Hello,

We build cleaning appliances for a large household brand and need a window cleaning robot that clings to upright glass, inside or out, and wipes it wet by itself. Plan for 60,000 a year. Our contract is renegotiated every year, so as many bought parts as possible should be common types with several makers.

The robot must fit in 330 x 160 mm on the pane and stand no more than 90 mm off it, so that it works behind shutters. Keep it under 1.3 kg dry. It should hold at least 60 ml of water, spray it as it goes, and still climb with 80 g on board. Expect damp air and drips everywhere. Owners run it for up to an hour at a time, about 20 hours a year, for five years. They must be able to take off whatever wipes the glass, without tools, and wash it.

It runs from our 24 V, 90 W adapter, through a round lead 5 mm across, and obeys our 433 MHz remote. If the mains fails it must sound an alarm and stay on the glass for at least 20 minutes. It must notice window frames, and the open edge of frameless glass. A 3.5 mm safety rope is tied to it; in a fall the rope pulls with 400 N, and must not come away.

We have our own moulding shop, toolroom and assembly lines. Around us are firms for castings, sheet metal, stamping, machining, gears, powder metal, rubber, springs, textiles, foam, printing, plating and electronics.

Please send a layout with your sums, and tell us plainly what still needs testing.

Regards,
Purchasing and product planning

---

## What holding and climbing ask

With 1.15 kg dry and 80 g of water the robot weighs 12 N. It must be pressed on hard enough to climb, yet not so hard that it can't move. Wet cloth drags, so the layout has to settle where that friction goes.

| Way to move | Sum at the size limit | Result |
|---|---|---|
| Two belts beside a vacuum cup and cloth | Cup of 110 x 280 mm with half-round ends at 3,800 Pa: about 107 N. At friction 0.4 the belts need 64% of it to lift 12 N and drag the cloth | Only a third is left to press the cloth |
| Two round pads that take turns | 137 mm of vacuum under each: 56 N a pad at 3,800 Pa | Chosen: the cloth that cleans also grips |

One pad stands still while its motor swings the body round it; the other turns and scrubs. Pads of 145 mm on centres 150 mm apart make a robot of 295 x 145 mm.

The worst moment is with the body level and the water at its free end: 11.3 N x 75 mm + 0.8 N x 180 mm = 0.99 N m on the standing pad. At a mean friction radius of about 54 mm that asks 18 N. If this pad carries all the weight too, it asks √(18² + 12²) = 22 N. The scrubbing disc must turn the way that its reaction lifts the body; the other way it would add about 1.2 N m, and the standing pad would slip. With the body upright no weight offsets this reaction: the standing pad must then hold √(22² + 12²) = 25 N, with the same 22 N of grip. So sliding cloth must drag about a sixth less than standing cloth grips. If tests don't show that, a valve must weaken the vacuum under the scrubbing pad.

## Seventy turns a minute under a 90 mm roof

An upright motor on each disc fails on height: 19 mm to the gearbox, about 27 mm of planetary gears, 38 mm of motor and 9 mm for encoder and cover make 93 mm. So the motors lie across the body.

A single worm stage of 86:1 at module 0.7 needs a 60 mm wheel, which leaves no air passages inside the 71 mm neck under the body. A two-start worm on 50 teeth, then a planetary stage (sun 21, ring 51), gives 25 x 3.43 = 85.7:1 in a drum of 41 mm.

- **Running:** 25 mN m x 85.7 x 0.69 x 0.95 = 1.4 N m. The 385 motor then turns at about 6,000 rpm, the disc at 70 rpm.
- **Stuck pad:** the current limit of 1.5 A gives 2.1 N m.
- **Needed:** 22 N x 54 mm, plus about 0.11 N m for the neck seal, is 1.3 N m.
- **Worm thrust at the peak:** 0.64 N m on the wheel's 17.9 mm radius is 36 N. A 684 bearing takes it both ways.

The output shaft runs in a 6800 and a 688 bearing. A 7.4 mm square carries the torque into the wheel's hub, and 16 open spokes carry it on while letting air through.

The worm does not lock. At rest both pads grip the glass, so the body has two fixed pivots and can't swing unless a pad slides.

## One vacuum for both pads

Air passes through the cloths, the open hubs and holes in the chassis into a shared chamber. A 64 mm impeller in the middle lifts it into a duct with a grille on each side.

A fan per pad would keep one pad holding when the other crosses an edge. But the gearboxes fill the space over the discs, and the middle has room for one well only. The price is that a leak at either pad weakens both. The same loss of vacuum tells the controller of an open edge; a frame shows as motor current. An edge found so late may drop the robot, so before release it needs feelers that find the edge ahead of the pads and give way at a frame. The size limit leaves them 7.5 mm at each side, and tests must show that the robot stops within that.

A felt ring in each wheel, squeezed by 0.3 mm, seals against the neck under the chassis. Foam seals the chamber, and a silicone sleeve seals each motor where it passes the chamber wall.

## Water without a pump

The clear tank fills one end and steps over the chamber. Two hoses lead to 16 mm piezo mesh discs under the body, leaning 25° outward. A pump would feed them in any attitude, but adds a moving part and more wet joints. Without it a nozzle sprays only while it lies below the water, and trapped air leaves slowly. So the controller swings the body only through the half turn that keeps the tank's end level or uppermost: then at least one nozzle stays below the water until the tank is nearly empty. The robot can still go every way: rising from level to upright about one pad, then turning back to level about the other, takes it 150 mm up and 150 mm to one side. The same steps mirrored or in reverse lead to the other side or down.

## Pieces and how they are made

At 60,000 a year moulds suit nearly all housings. They ask for thin, even walls (mostly 1.8 to 2 mm), draft, and partings where slides can be few.

| Pieces | Material | Process | What it asks of the shape |
|---|---|---|---|
| Chassis, wheels, fan duct and lid | PC-ABS | Moulded | Ribs and cored bosses |
| Shell, top cover, inner cover, pad rings, nozzle holders, small trim | ABS | Moulded | Slides for grilles and hose bores |
| Tank and lid | Clear ABS | Moulded, welded | 0.3 mm melting ridge |
| Light guide; grommet; filler cap | PC; TPE; silicone | Moulded | Shoulder or flange at the parting |
| Gear housings and lids | PA6-GF30 | Moulded | Split on the worm's axis; ring gear moulded in |
| Impeller and plate | PA6-GF30 | Moulded, welded | Blades open to one side |
| Worms, impeller hub | Brass | Turned | One chucking |
| Worm wheels | Acetal | Moulded, hobbed | Sun moulded on |
| Planets; carriers | Bronze; steel | Sintered | Straight walls along the press |
| Output shafts | Stainless 303 | Turned, milled, ground | Journals for bearings |
| Rope anchor | Zinc | Die cast | 1.5° draft |
| Pads | Microfibre | Cut, sewn | Stretched over the ring |
| Seals | Foam, felt, silicone tube | Die cut or sawn | Flat or tubular |
| Circuit boards | FR4 | Etched, soldered | Flat; the main one holds the 433 MHz receiver and the sounder |

Motors, ball bearings, screws, connectors, battery, atomisers and hose are bought. The fan motor with its built-in driver, the 14-pole encoder magnet and the battery's charger chip will have fewer makers than the rest.

## Power, and what happens when it fails

Fan and logic may take 2 A; drives, atomisers and charger are held to 1.7 A. Together that is 3.7 A x 24 V = 89 W. Stuck pads therefore can't take the fan's share.

A 14.8 V, 800 mAh pack stores 11.8 Wh. It feeds the fan, the logic and the alarm, but not the drives. At 2,000 Pa each pad is still pressed on with 29 N, for an estimated 17 W: 11.8 / 17 h = 42 minutes before losses. Less an estimated 12% for losses and a third for age, 42 x 0.88 x 0.67 = 25 minutes remain. A 650 mAh pack would come down to 20, with no time in hand against a fall. Cold may take no more than a fifth of the 25 minutes, and tests on aged, cold cells must show that before release. If it takes more, a still larger pack needs another place, because the looms run close above this one.

Flat looms cross over the duct's lid. No wire enters the chamber or passes a turning joint. The lead is clamped just inside its grommet. The rope is tied to an arch on the chassis, where two screws share the 400 N. If it pulls sideways, its bush loads the shell and top cover as well.

## Assembly and washing day

1. Build each drive as a unit, close its lid and screw it into the chassis.
2. Fit atomisers and holders, then the inner cover with its gaskets.
3. Add the fan and duct, the welded tank, and the hoses.
4. Fit lead, anchor, battery and boards, and plug in the looms.
5. Lower shell and top cover as one hood; eight screws go in from below.
6. Screw on the wheels and clip on the pads.

Six clips hold each pad ring, with an estimated 30 N to pull it off. Four of the hood's screws lie under the pads and come free with the rings.

## Check against the brief

| Target | Verdict |
|---|---|
| 330 x 160 x 90 mm | Met without the feelers: 295 x 145 x 79.4 mm; they must fit in the 17.5 mm left at each end and 7.5 mm at each side |
| Under 1.3 kg dry | Met as drawn: 1.15 kg, without the lead and rope outside; this limit leaves 145 g for the feelers, climbing leaves less |
| 60 ml of water | About 70 ml (2,000 mm² x 30 mm under the step, 10 ml or more above); to be measured |
| Spray as it goes | Missed in part: a nozzle above the water stays dry; unless you can agree to that, a pump must be added |
| Damp air and drips | To be tested: bearings are sealed, and the chassis has drains |
| Climb with 80 g of water | To be tested as drawn: 22 N of grip needed, and more for the lead and rope that hang from the robot. Missed with feelers of 145 g: they make it 24.4 N, and the drives can turn 24 N, so the feelers must be lighter or the drives stronger |
| 24 V, 90 W | To be tested: 89 W at the set limits leaves 1 W for their scatter |
| Round 5 mm lead | Met: the grommet's bore is 4.9 mm, and the clamp inside squeezes the lead to 4 mm |
| 20 minutes without mains | To be tested: 42 minutes before losses when new, about 25 after losses when aged; cold may take more than the 5 in hand |
| 400 N on the rope | To be tested: 200 N a screw, and the side load on the bush |
| Pads off without tools | To be tested: clips need no tool, but about 30 N; also how cloth and elastic bear washing |
| Open edges | Missed in part: noticed only once a pad leaks |
| Alarm, frames, remote | To be tested |
| 100 hours of use | To be tested, motor brushes first; also an hour's run, as each drive motor makes about 24 - 16 = 8 W of heat at its rated load |
| Common bought parts | Met in part: fan motor, magnet and charger chip have few makers, so a second source for each is still to be found |

These weak spots stay open. The drive can turn a pad that grips with up to (1.4 - 0.11) / 0.054 = 24 N, while climbing may ask 22 N. That window is narrow, so the controller trims the vacuum between 2,600 and 3,800 Pa. Below a friction of 22 / 56 = 0.39 the standing pad may slip, and above 24 / 38 = 0.63 the scrubbing one overloads its drive. The friction on wet glass must be measured, and the cloth changed if it falls outside. There is no emergency stop: a short press on the button pauses the discs and leaves the fan running, because stopping the fan would drop the robot. Please tell us whether that is enough. The model lacks the feelers: their arms, springs, switches and wiring are still to be worked out.

design.py (build123d, millimetres) builds the pieces and their assembly, and ends with product, the parts list, where each made piece names the folder of its shop programs. Its other words: bodies: what moves as one, the first standing still; joins: how the copies of a body hold; joints: a tree, each at 0 in the pose drawn; holds_by: the pair that keeps a setting, or hand, or load; stops: copies that meet at the end of a range; couples: gears, screws, belts and cables; cables: drawn only; order: each copy with the way it comes from, and how far; show: about six seconds of the product at work; stands: false if it is held, hung or bolted down; mounted: what a wall, door or bench holds; yearly: how many are made in a year; spec: the ratings, loads, sizes and flows of such a product; drives: what moves each axis; tools: tool points with their payload. Part 1 of 3:

FILE: design.py
"""Twin-disc window cleaning robot. z points away from the glass, the lead end is at -y, the tank at +y.
Mouldings keep the product's heights: the origin of each lies on the glass, under its own axis."""

import functools
import math

from build123d import *


# ---------------------------------------------------------------- general
WALL, INNER_WALL, DRAFT = 2, 1.8, 0.8
BOSS, PILOT, CLEAR = 6, 2.3, 3.2  # for 2.9 thread-forming screws
SMALL_BOSS, SMALL_PILOT, SMALL_CLEAR = 4.8, 1.75, 2.4  # for 2.2 thread-forming screws
DISC_Y = 75
DIRECTOR = 0.3  # height of the ridges that an ultrasonic weld melts; the welded pieces are drawn before they sink by it

# ---------------------------------------------------------------- skin
BASE_Z, SEAM_Z, WAIST_Z, SHOULDER_Z, NECK_Z, CROWN_Z = 20.3, 29.5, 44, 59.3, 69, 79.4
FLOOR_Z, DECK_Z = BASE_Z + WALL, NECK_Z - WALL
CORNER_X, CORNER_Y, CORNER_R, END_R = 20.5, 85, 45, 185
END_Y = CORNER_Y - math.sqrt((END_R - CORNER_R) ** 2 - CORNER_X**2) + END_R
WAIST_IN, SHOULDER_IN, TRAY_LEAN, TRAY_EDGE = 0.75, 2.3, 6, 4.5
LIP_H, LIP_IN, LIP = 2, 1.15, 0.9  # lip joint of the seam
TOP_R, TOP_Y, TOP_LEAN, WINDOW_R = 47, 73, 4, 40
ARCH_ACROSS, ARCH_ALONG = 270, 1110
GRILLE_X, GRILLE_Z, GRILLE_R, GRILLE_BOW, GRILLE_HALF = 71, 74, 28.6, 300, 39
SCOOP = (41, 53.5, 22, 36, 5), (68, 48.5, 36, 98, 22)  # x, foot's height, half width at foot and top, corner
VENT_D, VENT_SMALL, VENT_PITCH, VENT_RISE, VENT_Z, VENT_ROWS, VENT_FIRST = 2, 1.1, 3.2, 2.7, 55.5, 6, 15
PORT_D, LEAD_D = 10.5, 5
ROPE_Y, ROPE_PAD_W, ROPE_PAD_RISE, ROPE_TOP, ROPE_BOSS_Z, ROPE_BUSH_D = -111, 11.5, 0.4, 73.9, 70.6, 7
SOUND_HOLES = [((-43.2, -75.1 + 3.1 * k), d) for k, d in ((-1, 1.5), (0, 2), (1, 1.5))]
SOUND_SLOT = (-42, -77.6), (-42, -71.4)  # in the deck under them
BUTTON_D, DISH_D, COLLAR_Z, BUTTON_PIN_X, BUTTON_TRAVEL = 21, 37, 73.2, 16, 0.9
GUIDE_AT, GUIDE_W, GUIDE_L, GUIDE_PLAY = (0, 57.5), 1.6, 4.4, 0.15
FILLER_Y, FILLER_BORE, FILLER_Z, CAP_D, CAP_TAB, CAP_VENT = 106, 15, 71.6, 21, 12, 0.6
FILLER_NECK_D, FILLER_STEP_D, FILLER_STEP_Z, FILLER_GASKET = 18.4, 24.4, 66.95, 3
FINGER_X, FINGER_W, FINGER_Z = (16.5, 19.5), 12, 70.4  # hollow under the tab of the cap
TOWERS = [((s * x, t * y), top) for x, y, top in ((57, 24, 36), (49, 107, 46)) for s in (1, -1) for t in (1, -1)]
TOWER_PILOT, GRILLE_PILOT = 14, 12.5  # depths in the shell's bosses: at the ends, and under the grilles
COVER_SCREWS, LUG_Z = [(s * 33, t * 88) for s in (1, -1) for t in (1, -1)], 65.6

# ---------------------------------------------------------------- discs
PAD_R, CLOTH, PAD_SEAM_Z, PAD_EDGE_Z, PAD_ROUND, HEM_R, HEM_SLOPE, HEM_CURL = 72.5, 3, 5.5, 11.6, 0.6, 52.2, 9, 3.1
COLLAR_R, KEY_R, COLLAR_TOP, COLLAR_WALL, LEDGE_R, LEDGE_Z = 51.7, 50, 17.8, 1.7, 45, 9.5
CLIPS, KEY_HALF, CLIP_HALF, SLIT, RING_RIBS, KNURLS = 6, 12.3, 2.9, 1.1, 24, 100
WHEEL_R, LUG_R, WHEEL_TOP, CATCH_Z, DISH_R, DISH_Z, HUB_RING_R, SPOKES = 48, 49.7, 17.5, 16, 37.2, 13.5, 20, 16
HUB_BOSS_R, HUB_BOSS_TOP, HUB_FOOT_Z, SPOKE, SOCKET_CORNER = 11.5, 16.9, 6, 1.8, 0.3  # the boss passes the torque from the square to the spokes
SQUARE, SHAFT_END_Z, HUB_TOP, PRESS = 7.4, 10.4, 18.2, 0.04  # the square runs right through the hub, which is that much tight on it
NECK_D, NECK_LIP, FELT, FELT_SQUEEZE = 71, 1, 3, 0.3
SKIRT_R, SKIRT_BITE, RIB_BITE = 68.5, 0.4, 0.3  # the ring's rim bounds the vacuum: 38 N a disc at 2600 Pa, 56 N at 3800; ribs share the load
BARB_R, TONGUE, CLIP_ROOM, RAMP, WHEEL_LEAD_IN, COLLAR_LEAD_IN = 49.15, 1.1, 1.2, 25, 1, 0.6
WHEEL_EDGE_Z = LEDGE_Z + WHEEL_LEAD_IN / math.tan(math.radians(RAMP))

# ---------------------------------------------------------------- drives, a worm and a planetary stage each: teeth, bearings and shaft
MODULE, STARTS, TEETH, WORM_D, FACE, BACKLASH = 0.7, 2, 50, 7, 6, 0.06  # each gear's teeth are thin by the backlash
SUN, PLANET, PLANETS = 21, 15, 3
RING, ORBIT_R = SUN + 2 * PLANET, MODULE * (SUN + PLANET) / 2
RATIO = TEETH / STARTS * (1 + RING / SUN)  # 85.7
LEAD_ANGLE = math.degrees(math.asin(STARTS * MODULE / WORM_D))
WORM_LEAD = round(STARTS * math.pi * MODULE / math.cos(math.radians(LEAD_ANGLE)), 3)
PITCH_D = TEETH * MODULE / math.cos(math.radians(LEAD_ANGLE))
CENTRES, MOTOR_Z, MOTOR_FACE = 21.4, 38, 19
MOTOR_Y = DISC_Y - CENTRES
MOTOR_D, MOTOR_L, MOTOR_BOSS, MOTOR_SHAFT, MOTOR_SHAFT_L, TERMINAL = 27.7, 37.8, 10, 3.175, 13, 9.1
MOTOR_SCREWS = [(8 * math.cos(math.radians(a)), 8 * math.sin(math.radians(a))) for a in (70, 250)]  # across and up; turned so that the key passes the drum
WORM_TIP_D, WORM_ROOT_D = WORM_D + 2 * MODULE, WORM_D - 2.5 * MODULE
WORM_GROOVE = round(WORM_LEAD / STARTS / 2 - 2.5 * MODULE * math.tan(math.radians(20)) + BACKLASH, 2)  # width at the root
WORM_END, WORM_SEAT, WORM_SHOULDER, WORM_RELIEF, WORM_HUB, WORM_BACK = -15.2, -9.4, -6.4, 6.5, 9.5, 16.2
WORM_JOURNAL, WORM_NECK_D, WORM_HUB_D = 3.98, 5.1, 7
WORM_BORE, WORM_BORE_L, WORM_DRILL, WORM_DRILL_L = 3.16, 10.6, 3, 11.4  # pressed on a 1/8 inch shaft
MOTOR_SCREW_HOLE, TERMINAL_HOLE, LEAD_IN = 2.7, 2.2, 0.4
LOW_BEARING, HIGH_BEARING, THRUST_BEARING = (10, 19, 5), (8, 16, 5), (4, 9, 4)  # bore, outside and width of ball bearings 6800, 688 and 684
LOW_BEARING_Z, HIGH_BEARING_Z, THRUST_X = 20, 42, WORM_SEAT - THRUST_BEARING[2]  # the 684 takes the worm's thrust, 36 N at peak torque, both ways
JOURNAL_FIT, SEAT_FIT, END_FLOAT = 0.005, 0.01, 0.1  # k5; the mould's cores are lapped in until the outer rings push into their seats, between shoulders of lid and housing
E_GROOVE_D, E_GROOVE_W, E_RING_D, E_RING_T = 3.2, 0.65, 7, 0.6  # DIN 6799 ring behind the 684
COLLAR_Z0, SHAFT_TOP = LOW_BEARING_Z + LOW_BEARING[2], HIGH_BEARING_Z + HIGH_BEARING[2]
SHAFT_D, FLATS, IDLE_D, IDLE_PLAY, TAP_DEPTH, DRILL_DEPTH = 12.4, 10.4, 9.4, 0.2, 10.2, 12.5
CARRIER_Z, CARRIER_TOP, COLLAR_Z1, PIN_D, PIN_PLAY, PLANET_W, PLANET_FLOAT = 25.3, 27.8, 28.6, 4, 0.12, 5.4, 0.1
RING_TOP = CARRIER_TOP + PLANET_W + 2 * PLANET_FLOAT
CASE_WALL, CUP_R, CUP_TOP, CARRIER_ROOM_R, TUBE_D, TUBE_Z, TOWER_D = 1.3, 19.1, 41.5, 17, 22.2, 18.6, 19.2
TROUGH_R, TROUGH_OUT_R, THRUST_SHOULDER_R, TROUGH_END, PLATE_X = 4.5, 5.65, 3.8, -16.9, 16.6
GEAR_EARS = [(23.6 * math.cos(math.radians(a)), 23.6 * math.sin(math.radians(a))) for a in (10, 110, 210)]
EAR_D, EAR_Z, EAR_TOP, DOWEL_D, DOWEL_L = 7.6, 32.4, MOTOR_Z + WALL, 5, 1.2
SLEEVE_X, SLEEVE_L, SLEEVE_BORE, SLEEVE_WALL, SADDLE_R = 42, 6, 27, 1.7, 15.1
ENCODER_X, ENCODER_T, MAGNET_X, MAGNET_D, POLES, HALL_R = MOTOR_FACE + MOTOR_L, 1, 59.6, 16, 14, 7.3  # the Hall latches lie under the magnet's face

# ---------------------------------------------------------------- suction chamber and fan
LOBE_R, WELL_R, TUNNEL_X, TUNNEL_HALF, ARCH_X, RIM = 33, 37, 46, 17.9, 12, 1.6
GASKET, GASKET_GAP, REBATE, REBATE_LIP, REBATE_H = 1.5, 1, 1, 1.2, 1.6  # a lip of the inner cover stands round its gaskets
FLANGE_Z, ROOF_Z, DOME_Z, DOME_D = MOTOR_Z + GASKET_GAP, 48.4, 51.4, 24.4
AIR_HOLES, AIR_HOLE_R, AIR_HOLE_D = (45, 75, 160, 248, 292, 336), 25, 10.5
EARS = [((s * x, s * y), (s * u, s * v)) for s in (1, -1) for (x, y), (u, v) in (  # each with the place where it meets the wall
    ((26, 102), (22.4, 98.2)), ((-26, 102), (-22.4, 98.2)), ((37.5, 76), (32.2, 76)), ((37.5, 29), (32.2, 29)), ((-37.5, 29), (-32.2, 29)))]
IMPELLER_D, INLET_D, EYE_LIP, EYE_GAP, SHROUD_Z, BLADE_Z, PLATE_Z, PLATE_T, BLADES = 64, 24, 1.1, 0.5, 41.6, 42.8, 47, 1.3, 9
DUCT_Z, DUCT_TOP, DUCT_HALF, DUCT_END, DUCT_LID = ROOF_Z + GASKET_GAP, 70.8, 36.8, 53, 1.6
MOUTH_HALF, MOUTH_Z, MOUTH_TOP, MOUTH_SEAL_W, MOUTH_SEAL_T, MOUTH_GAP = 37.9, 49.1, 73.6, 4, 3, 2.1
DUCT_EARS = [(s * x, s * 42.5) for s in (1, -1) for x in (4, -26)]
DUCT_SCREWS = [(s * 30, t * 33.6) for s in (1, -1) for t in (1, -1)]
MOTOR_CUP_R, FAN_SEAT_Z, FAN_PLATE, FAN_CIRCLE, FAN_TUBE_D, FAN_SHAFT, CUP_WINDOW = 22.6, 55, 1.2, 17.5, 8, 3, 28
FAN_OUTLET = -7.8, 7.8, -20.5, -15.5  # x and y of the sleeve round its lead
FAN_OUTLET_Z, FAN_HUB_D, FAN_HUB_NECK, FAN_HUB_GROOVE, FAN_HUB_BORE = 74.6, 6, 5, (44.2, 45.7), FAN_SHAFT - 0.015
FAN_PILOT_D, FAN_PILOT_H, WELL_PLAY = 26.2, 1, 0.1  # the plate centres the blades, and the well the duct
FAN_SCREWS = [(FAN_CIRCLE * math.cos(math.radians(a)), FAN_CIRCLE * math.sin(math.radians(a))) for a in (90, 210, 330)]

# ---------------------------------------------------------------- spray
POD_X, POD_R, POD_BORE, POD_TOP, NOZZLE_TILT, SEAT_X, SEAT_Z = 51, 12.5, 21, 27.5, 25, 0.7, 17.3
POD_UNDERSIDE, POD_BLENDS = [(37, 8.4), (57.4, 17.9), (62.2, 18.5), (65, 20.3), (65, 5), (37, 5)], (14, 5)
ATOMISER_D, SEAL_D, SEAL_H, SEAL_SQUEEZE = 16, 19, 3.6, 0.65
HOLDER_EARS, HOLDER_FLANGE, HOLDER_D, HOLDER_TOP, INLET_X, INLET_Z, INLET_Y = [(7, 12), (-7, -12)], 2, 15.4, 36.5, -2.5, 32, 11
NOTCH_ANGLE, INLET_PIPE_D = -50, 4.6
HOSE_D, HOSE_BORE, HOSE_X, HOSE_Z = 5, 3, 59.6, 25.2
BARB_L, BARB_BORE, BARB_NECK, BARB_CREST = 6, 1.6, 3.5, 4.1
TANK_Y, TANK_IN, TANK_TOP, TANK_STEP, TANK_WALL, TANK_DOME_Z, TANK_DOME_R = 84.5, 4.8, 56, 52, 1.8, 63.4, 45
OUTLET_X, OUTLET_Y, OUTLET_Z, TANK_LUGS = 54, TANK_Y - 0.7, 26.5, [(27, 80), (-27, 80)]
TANK_LID_T, TANK_RIB_X, DRAINS = 1.5, 14, [(s * x, y) for s in (1, -1) for x, y in ((22, -121), (12, 126))]

# ---------------------------------------------------------------- electrics
BOARD_Z, BOARD_T, PLUG_H = 58, 1.6, 8
SWITCH_H = 4.6  # 5 when free: the button holds it 0.4 into its 1.3 of travel, which takes up the housing's scatter
BOARD_TOP = BOARD_Z + BOARD_T
SOUNDER_AT = (-42, -79.8)  # on an ear of the main board, under the sound holes
MAIN_BOARD = [(-35, -46.5), (-35, -74.2), (-48, -74.2), (-48, -95), (-37, -106), (26, -106), (35, -97), (35, -46.5)]
MAIN_POSTS, MAIN_REST, CHIMNEY, CHIMNEY_Z = [(21, -59), (-23, -77), (17, -98), (-17, -98)], (-22, -MOTOR_Y), (19, -82), 56.6
BUTTON_BOARD, BUTTON_POSTS = [(-22, 82), (-22, 47), (22, 47), (22, 82)], [(5, 51), (16.5, 77), (-16.5, 77)]
ENCODER_BOARD = [(-13, 12.8), (-13, -9.7), (13, -9.7), (13, -2.5), (24.5, -2.5), (24.5, 12.8)]
# JST sockets: kind, place, angle. Only looms that do the same job share a kind. PH stands; XH lies, with its mouth toward -y at angle 0
JST = {"PH": (2, 4.5, 6, PLUG_H, 2), "XH": (2.5, 5.8, 7, 9.8, 3)}  # pitch, width, height, height with its plug, amperes
MAIN_SOCKETS = {"supply": ("XH4", (5, -93), 0), "battery": ("XH3", (24.5, -68.6), 90), "motor A": ("PH6", (-30, -63), 90), "motor B": ("PH6", (17, -51), 0),
                "fan": ("PH7", (0, -51), 0), "link": ("PH5", (-17, -51), 0), "nozzle": ("PH4", (30, -56.5), 90)}
BUTTON_SOCKETS = {"link": ("PH5", (-11, 51), 0), "nozzle": ("PH4", (-18, 61), 90)}
ENCODER_SOCKET = ("PH6", (21, 5.2), 90)
BATTERY, BATTERY_AT, POCKET_TOP, BATTERY_PAD, BATTERY_RIBS = (21, 52, 33), (47.2, -70), 36, 3, (-76, -88)
BATTERY_TOP = FLOOR_Z + BATTERY[2]
LAMPS, LAMP_Z = [(s * 59.7, -11.7) for s in (-1, 1)], 22.2  # flush in the pods, seen through the pane
ANCHOR_Y, ANCHOR_Z, ANCHOR_SCREW_X, ANCHOR_T = -121.5, 31, 11.5, 3
ANCHOR_W, ANCHOR_RAIL, EYE_R, EYE_D, ROPE_D, GUSSET_X, CAST_DRAFT = 9.2, 1.8, 6.2, 4, 3.5, 5.2, 1.5
GROMMET_NECK, GROMMET_FLANGE, GROMMET_HALF, LEAD_END = 2.8, 1.8, 4.5, -116.3


# ================================================================ shapes that many pieces use
def tan(degrees):
    return math.tan(math.radians(degrees))


def polar(r, degrees):
    return r * math.cos(math.radians(degrees)), r * math.sin(math.radians(degrees))


def turned(shape, degrees=180):
    return shape.rotate(Axis.Z, degrees)


def both(shape):
    """A shape and its twin, half a turn away."""
    return [shape, turned(shape)]


def around(shape, count, start=0):
    return [turned(shape, start + k * 360 / count) for k in range(count)]


def joined(shapes):
    first, *rest = shapes
    return first + rest


def rod(start, way, length, d, d_end=None):
    """A round bar or cone from a point along a direction."""
    plane = Plane(start, z_dir=way)
    return Solid.make_cylinder(d / 2, length, plane) if d_end in (None, d) else Solid.make_cone(d / 2, d_end / 2, length, plane)


def post(at, z0, z1, d, draft=DRAFT):
    """An upright round of diameter d at z0 that narrows toward z1."""
    return rod((*at, z0), (0, 0, z1 - z0), abs(z1 - z0), d, d - 2 * abs(z1 - z0) * tan(draft))


def hole(at, z0, z1, d):
    return post(at, z0, z1, d, 0)


def pilot(at, mouth, floor, d=PILOT):
    """A cored hole for a thread-forming screw."""
    return post(at, mouth, floor, d + 0.1, 0.55)


def prism(outline, z0, z1, draft=DRAFT):
    """An outline that stands at z0 and narrows toward z1."""
    face, rise = Face(outline) if isinstance(outline, Wire) else outline.face(), Vector(0, 0, abs(z1 - z0))
    solid = Solid.extrude_taper(face, rise, draft) if draft else Solid.extrude(face, rise)
    return (solid if z1 > z0 else solid.mirror(Plane.XY)).translate((0, 0, z0))


def outline(points, radius=0):
    """A flat polygon, counter-clockwise, with round corners."""
    face = Face(Wire.make_polygon(points))
    return face.fillet_2d(radius, face.vertices()) if radius else face


def rectangle(x0, x1, y0, y1, radius=0):
    return outline([(x0, y0), (x1, y0), (x1, y1), (x0, y1)], radius)


def slab(x0, x1, y0, y1, z0, z1, draft=DRAFT, radius=0):
    return prism(rectangle(x0, x1, y0, y1, radius), z0, z1, draft)


def disc(at, d):
    return Face(Wire.make_circle(d / 2, Plane((*at, 0))))


def slot(a, b, width):
    """A flat bar with round ends from a to b."""
    a, b = Vector(a), Vector(b)
    along = (b - a).normalized() * (width / 2)
    side = Vector(-along.Y, along.X)
    return Face(Wire([Edge.make_line(a - side, b - side), Edge.make_three_point_arc(b - side, b + along, b + side),
                      Edge.make_line(b + side, a + side), Edge.make_three_point_arc(a + side, a - along, a - side)]))


def sector(r, half, inner=30):
    """A slice of a disc about +x, cut off short of the centre."""
    corners = [polar(r, half), polar(inner, half), polar(inner, -half), polar(r, -half)]
    return Face(Wire([Edge.make_three_point_arc(corners[3], (r, 0), corners[0]), *(Edge.make_line(a, b) for a, b in zip(corners, corners[1:]))]))


def upright(points):
    return Face(Wire.make_polygon([(x, 0, z) for x, z in points]))


def spun(points):
    """A profile of (radius, height) revolved about z."""
    return Solid.revolve(upright(points), 360, Axis.Z)


def plate(points, width):
    """A profile of (x, height), drawn out to both sides."""
    return Solid.extrude(upright(points).translate((0, -width / 2, 0)), (0, width, 0))


def rib(points, z0, z1, width):
    """A rib along x with that profile: width at z0, thinner toward z1."""
    return plate(points, 2 * width) & slab(-100, 100, -width / 2, width / 2, z0, z1, 0.6)


def barb(start, way):
    """Barbed tail for a 5 x 3 hose."""
    neck, crest = BARB_NECK / 2, BARB_CREST / 2
    return Plane(start, z_dir=way) * spun([(0, 0), (neck, 0), (neck, BARB_L / 2), (crest, BARB_L / 2), (neck, BARB_L), (0, BARB_L)])


def cross_rib(at, points, z0, z1, width):
    """A rib along y through a place, with a profile of (y from there, height)."""
    return turned(rib(points, z0, z1, width), 90).translate(at)


# ================================================================ skin
def body_plan(inset, z=0):
    """Straight sides, round corners, bowed ends."""
    r, lean = CORNER_R - inset, math.degrees(math.asin(CORNER_X / (END_R - CORNER_R)))
    on = lambda a, s, t: Vector(s * (CORNER_X + polar(r, a)[0]), t * (CORNER_Y + polar(r, a)[1]), z)
    last, edges = 90 - lean, []
    for s in (1, -1):
        edges += [Edge.make_line(on(0, s, -s), on(0, s, s)), Edge.make_three_point_arc(on(0, s, s), on(last / 2, s, s), on(last, s, s)),
                  Edge.make_three_point_arc(on(last, s, s), (0, s * (END_Y - inset), z), on(last, -s, s)),
                  Edge.make_three_point_arc(on(last, -s, s), on(last / 2, -s, s), on(0, -s, s))]
    return Wire(edges)


def top_plan(inset, z=0):
    """Half-round ends, each in three arcs that answer the body's corners and bow."""
    r, edges = TOP_R - inset, []
    on = lambda a, s: Vector(s * polar(r, a)[0], s * (TOP_Y + polar(r, a)[1]), z)
    for s in (1, -1):
        edges += [Edge.make_line((s * r, -s * TOP_Y, z), on(0, s))]
        edges += [Edge.make_three_point_arc(on(a, s), on((a + b) / 2, s), on(b, s)) for a, b in ((0, 66), (66, 114), (114, 180))]
    return Wire(edges)


@functools.cache
def hull(inset=0):
    """The shell as a solid: bellied side wall, shoulder and chamfer; or the same, inset, for its room."""
    shoulder = body_plan(SHOULDER_IN + inset, SHOULDER_Z - 0.6 * inset)
    side = Solid.make_loft([body_plan(inset, SEAM_Z - inset / 2), body_plan(WAIST_IN + inset, WAIST_Z), shoulder])
    whole = side + Solid.make_loft([shoulder, top_plan(0.3 * inset, NECK_Z - inset)], ruled=True)
    return whole if inset else whole.fillet(1.5, whole.edges().filter_by_position(Axis.Z, SHOULDER_Z - 0.01, SHOULDER_Z + 0.01))


@functools.cache
def tray(inset=0):
    """The chassis as a solid, or its room, which reaches past the lip."""
    top = SEAM_Z + (LIP_H if inset else 0)
    body = prism(body_plan(inset * (LIP_IN + LIP) / WALL), top, BASE_Z + inset, TRAY_LEAN)
    return body.fillet(TRAY_EDGE - inset, body.edges().group_by(Axis.Z)[0])


@functools.cache
def dome(drop=0):
    """All that lies under the top's double arch."""
    w, l = 60, 140
    sag = lambda k, half, radius: half**2 / (2 * radius) * (1 if k else -1)
    poles = [[(i * w, j * l, CROWN_Z - drop - sag(i, w, ARCH_ACROSS) - sag(j, l, ARCH_ALONG)) for j in (-1, 0, 1)] for i in (-1, 0, 1)]
    return Solid.extrude(Face.make_bezier_surface(poles), (0, 0, -40))


@functools.cache
def hollow(grow=0):
    """All that lies outside the grille's face, which is hollow in height and in plan."""
    r, half, spread = GRILLE_R + grow, 110, 42
    arc = [polar(r, 207 - spread), polar(r / math.cos(math.radians(spread)), 207), polar(r, 207 + spread)]
    poles = [[(GRILLE_X + x + half**2 / (2 * GRILLE_BOW) * (1 if j else -1), j * half, GRILLE_Z + z) for j in (-1, 0, 1)] for x, z in arc]
    weights = [[w] * 3 for w in (1, math.cos(math.radians(spread)), 1)]
    return Solid.extrude(Face.make_bezier_surface(poles, weights), (50, 0, 0))


@functools.cache
def scoop(grow=0, land=False):
    """The recess in front of the grille on the +x side; inside the shell a land fills out its lower corners, for the duct's seal."""
    wires = []
    for (x, foot, narrow, wide, corner), spread in zip(SCOOP, (2, 1.7)):
        face = outline([(-narrow - grow, foot - grow), (narrow + grow, foot - grow), (wide + spread * 2 * grow, CROWN_Z), (-wide - spread * 2 * grow, CROWN_Z)])
        face = face.fillet_2d(corner + grow, face.vertices().group_by(Axis.Y)[0])
        wires.append(Plane.YZ.offset(x - grow / 2 if x < TOP_R else x) * face.outer_wire())
    recess = Solid.make_loft(wires, ruled=True)
    if land:
        recess += Solid.extrude(Plane.YZ.offset(TOP_R - 2) * rectangle(-MOUTH_HALF - 0.4, MOUTH_HALF + 0.4, MOUTH_Z - 0.2, NECK_Z - 1, 5.2), (20, 0, 0))
    return recess & hollow(grow)


def grille_pins():
    """Holes of one grille: staggered rows that widen upward, in a border of small ones."""
    spots = [((k - (VENT_FIRST - 1) / 2) * VENT_PITCH + VENT_PITCH / 2, VENT_Z - 2.2, VENT_SMALL) for k in range(-1, VENT_FIRST)]
    for row in range(VENT_ROWS):
        count, z = VENT_FIRST + row, VENT_Z + row * VENT_RISE
        half = (count - 1) * VENT_PITCH / 2
        spots += [(k * VENT_PITCH - half, z, VENT_D) for k in range(count)]
        spots += [(s * (half + out), z, VENT_SMALL) for s in (1, -1) for out in ((2.8, 5.2) if row < 3 else (2.8,))]
    face = lambda y, z: GRILLE_X - math.sqrt(GRILLE_R**2 - (GRILLE_Z - z) ** 2) + y * y / (2 * GRILLE_BOW)
    return [Solid.make_cylinder(d / 2, 6.5, Plane((face(y, z) - 5, y, z), x_dir=(0, 1, 0), z_dir=(1, 0, 0))) for y, z, d in spots]


def port():
    return rod((0, -END_Y + 4, SEAM_Z), (0, -1, 0), 8, PORT_D + 0.1)


def make_shell(grilles=True):
    with BuildPart() as room:
        add(hull(WALL))
        add(prism(slot((0, -TOP_Y), (0, TOP_Y), 2 * WINDOW_R), DECK_Z - 1, CROWN_Z, 0))  # opening under the top cover
        add(hole((0, FILLER_Y), DECK_Z - 1, CROWN_Z, FILLER_STEP_D + 0.8))  # way for the filler neck
        # two tongues of the deck keep the button on its pins while the hood is off
        add([prism(slot((s * BUTTON_PIN_X, TOP_Y), (s * (WINDOW_R + 2), TOP_Y), 7), DECK_Z, NECK_Z, 0) for s in (1, -1)], mode=Mode.SUBTRACT)
        add(slab(-43.3, 43.3, -GRILLE_HALF + 0.4, GRILLE_HALF - 0.4, DECK_Z - 1, CROWN_Z))
        add(prism(slot(*SOUND_SLOT, 5), DECK_Z - 1, CROWN_Z, 0))
        add(both(scoop(WALL, land=True)), mode=Mode.SUBTRACT)
        add([post(at, top, NECK_Z, BOSS, -0.6) for at, top in TOWERS if top > WAIST_Z], mode=Mode.SUBTRACT)
        add([post(at, top, 52, BOSS, -0.6) for at, top in TOWERS if top < WAIST_Z], mode=Mode.SUBTRACT)
        add([slab(42, 66, y - 0.8, y + 0.8, NECK_Z, BATTERY_TOP + BATTERY_PAD - 0.9) for y in BATTERY_RIBS], mode=Mode.SUBTRACT)  # hold the battery down
        add([slab(x - 0.65, x + 0.65, TOP_Y + TANK_DOME_R + 1, END_Y, NECK_Z, TANK_TOP + TANK_LID_T + 0.4, 0.6) for x in (TANK_RIB_X, -TANK_RIB_X)], mode=Mode.SUBTRACT)  # and the tank
        # a tongue of the deck on two gussets carries the rope's bush
        add(prism(slot((0, ROPE_Y - 8), (0, ROPE_Y), 2 * GUSSET_X + 3), DECK_Z, NECK_Z, 0), mode=Mode.SUBTRACT)
        add([cross_rib((x, ROPE_Y), [(3, DECK_Z), (3, DECK_Z - 3), (-20, DECK_Z - 16), (-20, DECK_Z)], DECK_Z, WAIST_Z, 1.4) for x in (GUSSET_X, -GUSSET_X)], mode=Mode.SUBTRACT)
    with BuildPart() as shell:
        add(hull())
        add(slab(-45, 45, -GRILLE_HALF - 1.6, GRILLE_HALF + 1.6, NECK_Z - 1, CROWN_Z, TOP_LEAN) & dome(WALL + 0.15))  # the grilles rise to the top cover
        add(room.part, mode=Mode.SUBTRACT)
        add(both(scoop()), mode=Mode.SUBTRACT)
        add(prism(body_plan(LIP_IN - 0.12), SEAM_Z - 1, SEAM_Z + LIP_H + 0.2, 0), mode=Mode.SUBTRACT)
        add([port(), hole((0, ROPE_Y), DECK_Z, NECK_Z, ROPE_BUSH_D + 0.2)], mode=Mode.SUBTRACT)
        add([pilot(at, top, top + (TOWER_PILOT if top > WAIST_Z else GRILLE_PILOT)) for at, top in TOWERS], mode=Mode.SUBTRACT)
        for x, y in COVER_SCREWS:  # sunk lugs that locate the top cover
            add(prism(slot((x, y), (1.08 * x, math.copysign(TOP_Y, y) + 1.08 * (y - math.copysign(TOP_Y, y))), 8.6), NECK_Z, LUG_Z, 2))
            add([hole((x, y), LUG_Z + WALL, NECK_Z, SMALL_BOSS + 0.3), hole((x, y), LUG_Z, NECK_Z, SMALL_CLEAR)], mode=Mode.SUBTRACT)
        if grilles:
            add([pin for one in grille_pins() for pin in both(one)], mode=Mode.SUBTRACT)
    return shell.part


def grille_notch():
    return slab(-TOP_R - 6, TOP_R + 6, -GRILLE_HALF, GRILLE_HALF, NECK_Z - 1, CROWN_Z, 3)


def filler_plans(grow):
    """The closed recess for the cap, and the hollow for a fingertip under its tab."""
    return disc((0, FILLER_Y), CAP_D + 0.6 + 2 * grow), slot(*((x, FILLER_Y) for x in FINGER_X), FINGER_W + 2 * grow)


def make_top_cover():
    button, filler = (0, TOP_Y), (0, FILLER_Y)
    skirt = prism(slot((0, -TOP_Y), button, 2 * TOP_R), NECK_Z, CROWN_Z + 2, TOP_LEAN)
    with BuildPart() as room:
        add([prism(slot((0, -TOP_Y), button, 2 * (TOP_R - INNER_WALL)), NECK_Z - 1, CROWN_Z, TOP_LEAN), grille_notch()])
        add(dome(WALL), mode=Mode.INTERSECT)
        add([post(at, LUG_Z + WALL, CROWN_Z, SMALL_BOSS, -DRAFT) for at in COVER_SCREWS], mode=Mode.SUBTRACT)
        add(post(button, COLLAR_Z, CROWN_Z, BUTTON_D + 3.4, -DRAFT), mode=Mode.SUBTRACT)
        add(prism(slot((0, GUIDE_AT[1] - 1.2), (0, GUIDE_AT[1] + 4), GUIDE_W + 3.4), CROWN_Z, COLLAR_Z), mode=Mode.SUBTRACT)
        add(post((0, ROPE_Y), CROWN_Z, ROPE_BOSS_Z, ROPE_BUSH_D + 3), mode=Mode.SUBTRACT)
        add([prism(plan, CROWN_Z, NECK_Z) for plan in filler_plans(INNER_WALL)], mode=Mode.SUBTRACT)  # its floor presses the neck's gasket
    with BuildPart() as cover:
        add(skirt & dome())
        fillet(cover.faces().sort_by(Axis.Z)[-1].edges(), 0.7)
        add(prism(slot((0, -END_Y), (0, ROPE_Y), ROPE_PAD_W), ROPE_BOSS_Z, CROWN_Z, 0) & skirt & dome(-ROPE_PAD_RISE))  # raised pad round the rope
        add(room.part, mode=Mode.SUBTRACT)
        add([post(at, LUG_Z + WALL, NECK_Z + 0.5, SMALL_BOSS, -DRAFT) for at in COVER_SCREWS])
        add([hole(at, LUG_Z, LUG_Z + 7.1, SMALL_PILOT) for at in COVER_SCREWS], mode=Mode.SUBTRACT)
        add([post((s * BUTTON_PIN_X, TOP_Y), COLLAR_Z + 2, NECK_Z + 0.1, 2.6, 1) for s in (1, -1)])  # pins for the button's ears
        add(post(button, CROWN_Z, COLLAR_Z, DISH_D + 2.5, 25) - dome(0.6), mode=Mode.SUBTRACT)
        add(hole(button, NECK_Z, CROWN_Z, BUTTON_D + 0.5), mode=Mode.SUBTRACT)
        add(slab(-GUIDE_W / 2, GUIDE_W / 2, GUIDE_AT[1] - GUIDE_L / 2, GUIDE_AT[1] + GUIDE_L / 2, NECK_Z, CROWN_Z, 0), mode=Mode.SUBTRACT)
        add([prism(plan, floor, CROWN_Z, -DRAFT) for plan, floor in zip(filler_plans(0), (FILLER_Z, FINGER_Z))], mode=Mode.SUBTRACT)
        add([hole(filler, NECK_Z, CROWN_Z, FILLER_NECK_D + 0.4), post(filler, NECK_Z, NECK_Z + 0.5, FILLER_NECK_D + 1.2, 45)], mode=Mode.SUBTRACT)
        add([hole(at, NECK_Z, CROWN_Z, d) for at, d in SOUND_HOLES + [((0, ROPE_Y), ROPE_BUSH_D)]], mode=Mode.SUBTRACT)
    return cover.part


def make_button():
    at, foot = (0, 0), COLLAR_Z - 1.5
    with BuildPart() as button:
        add(post(at, foot, CROWN_Z, BUTTON_D + 0.05) & dome(0.3).translate((0, -TOP_Y, 0)))
        with BuildSketch(Plane.XY.offset(foot)):
            Circle(BUTTON_D / 2 + 2)
            SlotCenterToCenter(2 * BUTTON_PIN_X, 6.6)
            with GridLocations(2 * BUTTON_PIN_X, 0, 2, 1):
                Circle(1.6, mode=Mode.SUBTRACT)
        extrude(amount=COLLAR_Z - foot)
        add(post(at, foot, CROWN_Z, BUTTON_D - 3.2) & dome(2).translate((0, -TOP_Y, 0)), mode=Mode.SUBTRACT)
        add(post(at, COLLAR_Z + 2.5, BOARD_TOP + SWITCH_H, 3.2))  # stem
    return button.part


def make_light_guide():
    half, blade = (GUIDE_L - GUIDE_PLAY) / 2, (GUIDE_W - GUIDE_PLAY) / 2
    with BuildPart() as guide:
        add(slab(-GUIDE_W, GUIDE_W, -half, half, COLLAR_Z, BOARD_TOP + 1.8))
        add(slab(-blade, blade, -half, half, COLLAR_Z, CROWN_Z, 0) & dome(0.6).translate((0, -GUIDE_AT[1], 0)))
    return guide.part


def make_rope_bush():
    """Its flange lies between top cover and deck, and it reaches through both."""
    with BuildPart() as bush:
        add(hole((0, 0), NECK_Z + 0.15, ROPE_BOSS_Z, ROPE_BUSH_D + 2.4))
        add([hole((0, 0), DECK_Z - 0.3, ROPE_BOSS_Z, ROPE_BUSH_D - 0.1), post((0, 0), ROPE_BOSS_Z, ROPE_TOP, ROPE_BUSH_D - 0.05, 0.6)])
        add([post((0, 0), NECK_Z + 1, z, 4.4, -0.6) for z in (DECK_Z - 1, ROPE_TOP + 1)], mode=Mode.SUBTRACT)
        ends = bush.edges().group_by(Axis.Z)
        chamfer(ends[0] + ends[-1], 0.3)
    return bush.part


def make_grommet():
    """Its axis is z, the outer face at z = 0."""
    with BuildPart() as grommet:
        Cylinder(PORT_D / 2, GROMMET_NECK, align=(Align.CENTER, Align.CENTER, Align.MAX))
        add(slab(-7, 7, -GROMMET_HALF, GROMMET_HALF, -GROMMET_NECK, -GROMMET_NECK - GROMMET_FLANGE, 0, 1.5))  # keeps it in and from turning
        Cylinder(LEAD_D / 2 - 0.05, 20, mode=Mode.SUBTRACT)
        chamfer(grommet.faces().sort_by(Axis.Z)[-1].outer_wire().edges(), 0.25)
    return grommet.part


# ================================================================ chassis and suction chamber
def chamber_plans(inset):
    tunnel = rectangle(0, TUNNEL_X - inset, MOTOR_Y - TUNNEL_HALF + inset, MOTOR_Y + TUNNEL_HALF - inset, 1 + max(RIM - inset, 0) / 2)
    return [slot((0, -DISC_Y), (0, DISC_Y), 2 * (LOBE_R - inset)), disc((0, 0), 2 * (WELL_R - inset)), *both(tunnel)]


def chamber(inset, z0, z1, draft=DRAFT):
    """Two lobes, the fan well between them, and a tunnel for each motor."""
    return joined([prism(plan, z0, z1, draft) for plan in chamber_plans(inset)])


def saddles(start=TUNNEL_X - 4, length=8, r=SADDLE_R):
    return both(rod((start, MOTOR_Y, MOTOR_Z), (1, 0, 0), length, 2 * r))


def seat_plane(rise=0):
    """Where an atomiser lies, about its pod's axis: it leans outward."""
    return Plane((SEAT_X, 0, SEAT_Z), x_dir=(0, 1, 0), z_dir=(-tan(NOZZLE_TILT), 0, 1)).offset(rise)


def under_seat(rise=0):
    return Solid.make_cylinder(20, 20, seat_plane(rise - 20))


def under_pod():
    """All under a pod's S-shaped belly."""
    face = upright(POD_UNDERSIDE)
    for (x, z), radius in zip(POD_UNDERSIDE[1:], POD_BLENDS):
        face = face.fillet_2d(radius, [face.vertices().sort_by_distance((x, 0, z))[0]])
    return Solid.extrude(face.translate((0, -20, 0)), (0, 40, 0))


def on_both_drives(spots):
    return [(s * x, s * (DISC_Y + y)) for x, y in spots for s in (1, -1)]


HOLDER_SCREWS = [(s * (POD_X + x), y) for s in (1, -1) for x, y in HOLDER_EARS]
ANCHOR_SCREWS = [(s * ANCHOR_SCREW_X, ANCHOR_Y) for s in (1, -1)]


def make_chassis():
    foot, pod = FLOOR_Z - 0.5, (POD_X, 0)
    with BuildPart() as chassis:
        add(tray())
        add(prism(body_plan(LIP_IN), SEAM_Z, SEAM_Z + LIP_H, 0))
        add(tray(WALL), mode=Mode.SUBTRACT)
        # necks that run on the wheels' felt seals; air holes and gearbox pilots inside them
        r, lip = NECK_D / 2, DISH_Z + FELT - FELT_SQUEEZE
        add(both(spun([(r, BASE_Z), (r - 0.06, lip), (r - 0.06 - NECK_LIP, lip), (r - 1.7, BASE_Z)]).translate((0, DISC_Y, 0))))
        add([hole(at, BASE_Z, FLOOR_Z, AIR_HOLE_D) for at in on_both_drives([polar(AIR_HOLE_R, a) for a in AIR_HOLES])], mode=Mode.SUBTRACT)
        add(both(hole((0, DISC_Y), BASE_Z, FLOOR_Z, TUBE_D + 0.4)), mode=Mode.SUBTRACT)
        # wall of the suction chamber, with a saddle for each motor
        add(chamber(-0.15, FLOOR_Z, MOTOR_Z, 0.6) - chamber(RIM, MOTOR_Z, FLOOR_Z, 0.6) - saddles())
        add([post(at, foot, FLANGE_Z, BOSS + 0.2, 0.6) for at, _ in EARS])
        add([prism(slot(at, root, 1.5), foot, MOTOR_Z - 1, 0.6) for at, root in EARS])
        add([post(at, foot, EAR_Z, BOSS + 0.2) for at in on_both_drives(GEAR_EARS)])
        # towers for the shell's screws, open from below
        add([post(at, top, foot, 9, -0.6) for at, top in TOWERS])
        add([post(at, top - WALL, BASE_Z - 1, 6, -0.6) for at, top in TOWERS] + [hole(at, top - WALL, top, CLEAR) for at, top in TOWERS], mode=Mode.SUBTRACT)
        # nozzle pods
        add(both(post(pod, foot, 6, 2 * POD_R + 0.1) - under_pod()))
        add([prism(slot(at, (0.96 * at[0], 0.7 * at[1]), 5.8), foot, 15) - both(under_pod()) for at in LAMPS])
        add(both(post(pod, foot, POD_TOP, 2 * POD_R - 0.2)) + both(slab(POD_X + 9, POD_X + 13.4, -6, 6, foot + 2, POD_TOP)))
        add([post(at, foot, POD_TOP, SMALL_BOSS + 0.2) for at in HOLDER_SCREWS])
        add(both((post((0, 0), POD_TOP, 8, POD_BORE) - under_seat()).translate(pod)), mode=Mode.SUBTRACT)
        add(both(hole((POD_X + SEAT_X, 0), 8, POD_TOP, 9)), mode=Mode.SUBTRACT)
        add([hole(at, LAMP_Z, FLOOR_Z + 3, 4.1) + hole(at, 15, FLOOR_Z, 3.05) for at in LAMPS], mode=Mode.SUBTRACT)
        # battery pocket
        (x, y), w, l = BATTERY_AT, BATTERY[0] / 2 + 0.3, BATTERY[1] / 2 + 0.3
        add(slab(x - w - 1.4, x + w + 1.4, y - l - 1.4, y + l + 1.4, foot, POCKET_TOP, 0.6, 2) - slab(x - w, x + w, y - l, y + l, POCKET_TOP, foot, 0.6, 0.6))
        # stop behind the grommet, bed for the lead, bosses of the rope anchor
        stop = -END_Y + GROMMET_NECK + GROMMET_FLANGE + 0.2
        bed = ANCHOR_Y + (ANCHOR_W - ANCHOR_RAIL) / 2
        add([slab(-7, 7, stop, stop + 1.5, foot, SEAM_Z), slab(-7, 7, bed - 0.8, bed + 0.8, foot, SEAM_Z)])
        add([slab(x - 0.6, x + 0.6, 2 - END_Y, stop + 0.5, foot, SEAM_Z - GROMMET_HALF - 0.1, 0.6) for x in (5, -5)])  # the grommet's flange stands on these
        add([post(at, foot, ANCHOR_Z, BOSS + 0.8) for at in ANCHOR_SCREWS])
        add([slab(x - 0.75, x + 0.75, 2.7 - END_Y, 2.8 - DISC_Y - LOBE_R, foot, SEAM_Z - 0.5, 0.6) for x, _ in ANCHOR_SCREWS])  # tie them to end wall and chamber
        add([hole(at, BASE_Z - 1, FLOOR_Z, 2.5) for at in DRAINS], mode=Mode.SUBTRACT)  # water that gets in runs out at the lower end
        add([port() & slab(-9, 9, -140, stop - 1, BASE_Z, SEAM_Z, 0), slab(-PORT_D / 2 - 0.05, PORT_D / 2 + 0.05, -140, stop - 1, SEAM_Z, SEAM_Z + 3, 0)], mode=Mode.SUBTRACT)
        add(rod((0, stop - 0.5, SEAM_Z), (0, 1, 0), 12, LEAD_D), mode=Mode.SUBTRACT)
        # pilot holes
        add([pilot(at, FLANGE_Z, FLOOR_Z + 2) for at, _ in EARS], mode=Mode.SUBTRACT)
        add([pilot(at, EAR_Z, FLOOR_Z) for at in on_both_drives(GEAR_EARS)] + [pilot(at, ANCHOR_Z, FLOOR_Z) for at in ANCHOR_SCREWS], mode=Mode.SUBTRACT)
        add([pilot(at, POD_TOP, foot, SMALL_PILOT) for at in HOLDER_SCREWS], mode=Mode.SUBTRACT)
    return chassis.part


def arches(inset):
    """The inner cover's humps over the motors."""
    ends = slab(ARCH_X - INNER_WALL + inset, TUNNEL_X - 0.2 - inset, 20, 90, FLANGE_Z, BOARD_Z)
    return both(saddles(0, 60, SADDLE_R + INNER_WALL - inset)[0] & ends)


def make_inner_cover():
    ceiling, well_floor = ROOF_Z - INNER_WALL, FLANGE_Z + INNER_WALL
    with BuildPart() as room:
        add(chamber(INNER_WALL - 0.2, FLANGE_Z, ceiling))
        add(both(saddles(0, 60)[0] & slab(ARCH_X, 55, 20, 90, MOTOR_Z, BOARD_Z)))
        add(both(post((0, DISC_Y), ceiling - 1, DOME_Z - INNER_WALL, DOME_D - 2 * INNER_WALL)))
        add(post((0, 0), ROOF_Z, FLANGE_Z - 1, 2 * WELL_R), mode=Mode.SUBTRACT)
        add([post(at, ROOF_Z, FLANGE_Z + 1, BOSS + 0.2) for at in DUCT_EARS], mode=Mode.SUBTRACT)
    with BuildPart() as cover:
        add(chamber(0, FLANGE_Z, ROOF_Z))
        add(arches(0))
        add(chamber(-REBATE - REBATE_LIP, FLANGE_Z, FLANGE_Z + WALL, 0))
        # the lip is notched for the chassis' posts, which so place the cover
        lip = chamber(-REBATE - REBATE_LIP, FLANGE_Z - REBATE_H, FLANGE_Z, 0) - chamber(-REBATE, FLOOR_Z, FLANGE_Z, 0)
        add(lip - [hole(at, FLOOR_Z, FLANGE_Z, BOSS + 0.2) for at, _ in EARS] - both(slab(TUNNEL_X - 2, 60, 20, 90, FLOOR_Z, FLANGE_Z, 0)))
        add([prism(slot(at, root, 7.6), FLANGE_Z, FLANGE_Z + WALL, 0) for at, root in EARS])
        add(both(post((0, DISC_Y), ROOF_Z - 1, DOME_Z, DOME_D)))
        add(room.part, mode=Mode.SUBTRACT)
        add([post((0, 0), ROOF_Z, well_floor, 2 * (WELL_R - INNER_WALL)), hole((0, 0), FLANGE_Z, ROOF_Z, INLET_D + 2 * (EYE_LIP + EYE_GAP))], mode=Mode.SUBTRACT)
        add([hole(at, FLANGE_Z, ROOF_Z, CLEAR) for at, _ in EARS], mode=Mode.SUBTRACT)
        add([hole(at, ROOF_Z, DUCT_Z, BOSS) for at in DUCT_EARS])
        add([pilot(at, DUCT_Z, FLANGE_Z + 2.2) for at in DUCT_EARS], mode=Mode.SUBTRACT)
        add([post(at, BOARD_Z, ROOF_Z, SMALL_BOSS, -DRAFT) for at in MAIN_POSTS + BUTTON_POSTS] + [post(MAIN_REST, BOARD_Z, MOTOR_Z + SADDLE_R + 1, 2.6, -1)])
        add([post(at, TANK_TOP - WALL, ROOF_Z, SMALL_BOSS, -DRAFT) for at in TANK_LUGS])
        add([pilot(at, BOARD_Z, ROOF_Z, SMALL_PILOT) for at in MAIN_POSTS + BUTTON_POSTS] + [pilot(at, TANK_TOP - WALL, ROOF_Z, SMALL_PILOT) for at in TANK_LUGS], mode=Mode.SUBTRACT)
        # chimney that leads the vacuum to the pressure sensor
        add(post(CHIMNEY, ROOF_Z, CHIMNEY_Z, 10))
        add([post(CHIMNEY, CHIMNEY_Z, ROOF_Z, 6.6), hole(CHIMNEY, ceiling, ROOF_Z, 2)], mode=Mode.SUBTRACT)
    return cover.part


def make_chamber_gasket():
    """One of two self-adhesive halves in the inner cover's rebate, from one motor round a lobe to the other."""
    with BuildPart() as gasket:
        with BuildSketch(Plane.XY.offset(FLANGE_Z - GASKET)) as band:
            add(chamber_plans(0.1 - REBATE))
            add(chamber_plans(RIM + 0.9), mode=Mode.SUBTRACT)
            add(both(rectangle(LOBE_R + 3, 60, MOTOR_Y - SADDLE_R - 0.2, MOTOR_Y + SADDLE_R + 0.2)), mode=Mode.SUBTRACT)
            add(band.faces().sort_by(Axis.Y)[0], mode=Mode.SUBTRACT)
        extrude(amount=GASKET)
    return gasket.part


def washer(outer, inner, thickness):
    with BuildPart() as ring:
        with BuildSketch():
            Circle(outer / 2)
            Circle(inner / 2, mode=Mode.SUBTRACT)
        extrude(amount=thickness)
    return ring.part


def make_duct_gasket():
    return washer(2 * WELL_R + 3.6, 2 * (WELL_R - INNER_WALL), GASKET)  # self-adhesive, round the duct's spigot


def make_sensor_gasket():
    return washer(12, 5.6, 2)


def make_filler_gasket():
    return washer(FILLER_STEP_D, FILLER_NECK_D - 0.2, FILLER_GASKET)  # keeps spilt water out of the housing


def make_felt_seal():
    return washer(NECK_D + 2, NECK_D - 9, FELT)


def make_motor_sleeve():
    return washer(SLEEVE_BORE + 2 * SLEEVE_WALL, SLEEVE_BORE, SLEEVE_L)


def make_battery_pad():
    with BuildPart() as pad:
        with BuildSketch():
            RectangleRounded(18, 22, 2)
        extrude(amount=BATTERY_PAD)
    return pad.part


def anchor_window():
    half = ANCHOR_W / 2 - ANCHOR_RAIL
    return slab(-EYE_R, EYE_R, -half, half, 0, ANCHOR_T + EYE_R, CAST_DRAFT)

def make_rope_anchor():
    """A round arch for the safety rope, which pulls with 400 N in a fall, on a frame whose two rails clamp the lead."""
    screws = [(s * ANCHOR_SCREW_X, 0) for s in (1, -1)]
    with BuildPart() as anchor:
        add(prism(slot(*screws, ANCHOR_W), ANCHOR_T, 0, CAST_DRAFT))
        add([anchor_window(), *(post(at, 0, ANCHOR_T, CLEAR + 0.2, CAST_DRAFT) for at in screws)], mode=Mode.SUBTRACT)
        with BuildSketch(Plane.XY.offset(ANCHOR_T)):
            with Locations((EYE_R, 0)):
                Circle(EYE_D / 2)
        revolve(axis=Axis((0, 0, ANCHOR_T), (0, -1, 0)), revolution_arc=180)
        add([hole((s * EYE_R, 0), 0, ANCHOR_T, EYE_D) for s in (1, -1)])
    return anchor.part


# ================================================================ fan
def blade(width, r0=13, r1=IMPELLER_D / 2 - 0.6, z=0):
    """Outline of a backward-curved blade between two radii."""
    centre, bend = Vector(*polar(17, 100), z), 23
    angle = lambda r: 280 - math.degrees(math.acos((17**2 + bend**2 - r * r) / (2 * 17 * bend)))
    a0, a1 = angle(r0), angle(r1)
    side = lambda r: [centre + Vector(polar(r, a)) for a in (a0, (a0 + a1) / 2, a1)]
    out, back = side(bend + width / 2), side(bend - width / 2)[::-1]
    return Wire([Edge.make_three_point_arc(*out), Edge.make_line(out[2], back[0]), Edge.make_three_point_arc(*back), Edge.make_line(back[2], out[0])])


def make_impeller():
    """Shroud with inlet lip and blades, whose ridges are welded to the back plate; blades.
    The welded rotor is balanced to G6.3 by nibbling the plate's rim"""
    eye, top, tip = INLET_D / 2, PLATE_Z - DIRECTOR, IMPELLER_D / 2 - 0.7
    with BuildPart() as impeller:
        add(spun([(eye + 0.05, FLANGE_Z), (eye + EYE_LIP, FLANGE_Z), (eye + EYE_LIP, SHROUD_Z), (IMPELLER_D / 2, SHROUD_Z),
                  (IMPELLER_D / 2, BLADE_Z), (eye + 0.5, BLADE_Z), (eye, BLADE_Z - 0.5)]))
        add(around(prism(blade(1.4, eye, tip), BLADE_Z, top) - hole((0, 0), BLADE_Z, top, FAN_PILOT_D), BLADES))
        add(around(prism(blade(2 * DIRECTOR, eye + 2.5, tip - 0.5), top, PLATE_Z, 35), BLADES))  # energy directors
    return impeller.part


def hub_blank():
    r, top, neck = FAN_HUB_D / 2, PLATE_Z + PLATE_T, FAN_HUB_NECK / 2
    return spun([(0, SHROUD_Z), (r, SHROUD_Z), (r, FAN_HUB_GROOVE[0]), (neck, FAN_HUB_GROOVE[0]), (neck, FAN_HUB_GROOVE[1]), (r, FAN_HUB_GROOVE[1]), (r, top), (0, top)])


def make_impeller_hub():
    """A knurled insert, pressed on the motor's 3 mm shaft."""
    with BuildPart() as hub:
        add(hub_blank())
        add([hole((0, 0), SHROUD_Z, ROOF_Z, FAN_HUB_BORE), post((0, 0), PLATE_Z + PLATE_T, PLATE_Z, FAN_HUB_BORE + 0.6, 45)], mode=Mode.SUBTRACT)
    return hub.part


def make_impeller_plate():
    pilot_z = PLATE_Z - FAN_PILOT_H
    with BuildPart() as back:
        add(hole((0, 0), PLATE_Z, PLATE_Z + PLATE_T, IMPELLER_D))
        add([hole((0, 0), PLATE_Z, pilot_z, FAN_PILOT_D + 0.03), post((0, 0), pilot_z, pilot_z - 0.3, FAN_PILOT_D + 0.03, 45)])  # tight in the blades' inner ends
        add(post((0, 0), PLATE_Z, SHROUD_Z, FAN_HUB_D + 3.6, 4))
        add(hub_blank(), mode=Mode.SUBTRACT)
    return back.part


def make_fan_duct():
    """A trough with a mouth behind each grille. Four walls shut off its sides, so that half of the air
    goes in at two windows of the cup, over the motor and its driver, and out at the other two."""
    floor, inside, spigot = DUCT_Z + INNER_WALL, DUCT_HALF - WALL, WELL_R - INNER_WALL - WELL_PLAY
    with BuildPart() as cup:
        add(post((0, 0), floor, DUCT_TOP, 2 * MOTOR_CUP_R + 3.8, 0.6))
        add([prism(slot((math.copysign(16, x), math.copysign(16, y)), (x, y), 1.7), floor, DUCT_TOP, 0.6) for x, y in DUCT_SCREWS])
        add(post((0, 0), floor, DUCT_TOP, 2 * MOTOR_CUP_R, -0.6), mode=Mode.SUBTRACT)
        add(around(slab(0, MOTOR_CUP_R + 3, -CUP_WINDOW / 2, CUP_WINDOW / 2, DUCT_TOP, floor, 0.6), 4), mode=Mode.SUBTRACT)
    with BuildPart() as duct:
        add(slab(-DUCT_END, DUCT_END, -DUCT_HALF, DUCT_HALF, DUCT_Z, DUCT_TOP, 0.6))
        add(slab(-60, 60, -inside - 0.2, inside + 0.2, DUCT_TOP, floor, 0.6), mode=Mode.SUBTRACT)
        add(both(hollow(WALL + MOUTH_GAP)), mode=Mode.SUBTRACT)
        add(cup.part)
        add(spun([(spigot - 1.1, DUCT_Z), (spigot - 1.1, DUCT_Z - 2.2), (spigot - 0.3, DUCT_Z - 2.2), (spigot, DUCT_Z - 1.7), (spigot, DUCT_Z)]))
        add(around(prism(sector(spigot - 1.2, 40, 5) - disc((0, 0), 2 * MOTOR_CUP_R + 5), DUCT_Z, floor, 0), 4), mode=Mode.SUBTRACT)
        add([post(at, floor, FAN_SEAT_Z, SMALL_BOSS + 0.1) for at in FAN_SCREWS])  # the motor's plate is screwed down on these
        add([hole(at, DUCT_Z, FAN_SEAT_Z, SMALL_PILOT) for at in FAN_SCREWS] + [hole((0, 0), DUCT_Z, floor, FAN_TUBE_D + 0.1)], mode=Mode.SUBTRACT)
        add(post((0, 0), floor, floor - LEAD_IN, FAN_TUBE_D + 2 * LEAD_IN, 45), mode=Mode.SUBTRACT)
        add([post(at, floor, DUCT_TOP, SMALL_BOSS + 0.5, 0.6) for at in DUCT_SCREWS])
        add([pilot(at, DUCT_TOP, DUCT_TOP - 6, SMALL_PILOT) for at in DUCT_SCREWS] + [post(at, DUCT_Z, DUCT_TOP - 7.5, 2.8) for at in DUCT_SCREWS], mode=Mode.SUBTRACT)
        for x, y in DUCT_EARS:
            add(prism(slot((x, y), (x, math.copysign(DUCT_HALF + 2.4, y)), 7.2), DUCT_Z, floor, 0))
        add([hole(at, DUCT_Z, floor, CLEAR) for at in DUCT_EARS], mode=Mode.SUBTRACT)
    return duct.part


def make_duct_lid():
    top, (x0, x1, y0, y1) = DUCT_TOP + DUCT_LID, FAN_OUTLET
    with BuildPart() as lid:
        add(slab(-DUCT_END, DUCT_END, -DUCT_HALF + 0.2, DUCT_HALF - 0.2, DUCT_TOP, top, 0))
        add(both(hollow(WALL + MOUTH_GAP)), mode=Mode.SUBTRACT)
        add(around(prism(sector(MOTOR_CUP_R + 0.05, 9, 5) - disc((0, 0), 2 * MOTOR_CUP_R - 2.4), DUCT_TOP - 1.2, DUCT_TOP, 0), 4, 45))  # pilots in the cup
        add([hole(at, DUCT_TOP, top, SMALL_CLEAR) for at in DUCT_SCREWS], mode=Mode.SUBTRACT)
        add(slab(x0 - 0.1, x1 + 0.1, y0 - 0.1, y1 + 0.1, DUCT_TOP, top, 0), mode=Mode.SUBTRACT)  # the sleeve of the motor's lead fills it
    return lid.part


def make_mouth_seal():
    """Foam tape, stuck round the duct's mouth and butted; the shell comes down on it round the grille."""
    frame = lambda inset: Plane.YZ * prism(rectangle(inset - MOUTH_HALF, MOUTH_HALF - inset, MOUTH_Z + inset, MOUTH_TOP - inset, 5 - inset), 37, 60, 0)
    with BuildPart() as seal:
        add(frame(0) & hollow(WALL + MOUTH_GAP))
        add([frame(MOUTH_SEAL_W), hollow(WALL + MOUTH_GAP - MOUTH_SEAL_T)], mode=Mode.SUBTRACT)
    return seal.part


def make_fan_stator():
    base = FAN_SEAT_Z
    with BuildPart() as stator:
        add(hole((0, 0), base, base + FAN_PLATE, 43))  # steel mounting plate
        add(hole((0, 0), base + FAN_PLATE, base + 2.4, 30))  # driver board
        add(slab(*FAN_OUTLET, base + FAN_PLATE, FAN_OUTLET_Z, 0))  # sleeve of its lead
        add([hole((0, 0), DUCT_Z + 0.2, base + 13, FAN_TUBE_D), hole((0, 0), base + 4, base + 11.5, 22.4)])  # bearing tube, wound stack
        add([hole(at, base, base + 3, SMALL_CLEAR) for at in FAN_SCREWS] + [hole((0, 0), DUCT_Z, DUCT_TOP, FAN_SHAFT + 0.04)], mode=Mode.SUBTRACT)
    return stator.part


def make_fan_rotor():
    base = FAN_SEAT_Z
    with BuildPart() as rotor:
        add(hole((0, 0), base + 3.2, base + 14.3, 28))
        fillet(rotor.edges().group_by(Axis.Z)[-1], 1)
        add(hole((0, 0), base, base + 13.1, 23.2), mode=Mode.SUBTRACT)
        add(hole((0, 0), SHROUD_Z, base + 14.3, FAN_SHAFT))
        add(hole((0, 0), PLATE_Z + PLATE_T, DUCT_Z + 0.1, FAN_HUB_NECK))  # collar that the impeller is pressed up to
    return rotor.part
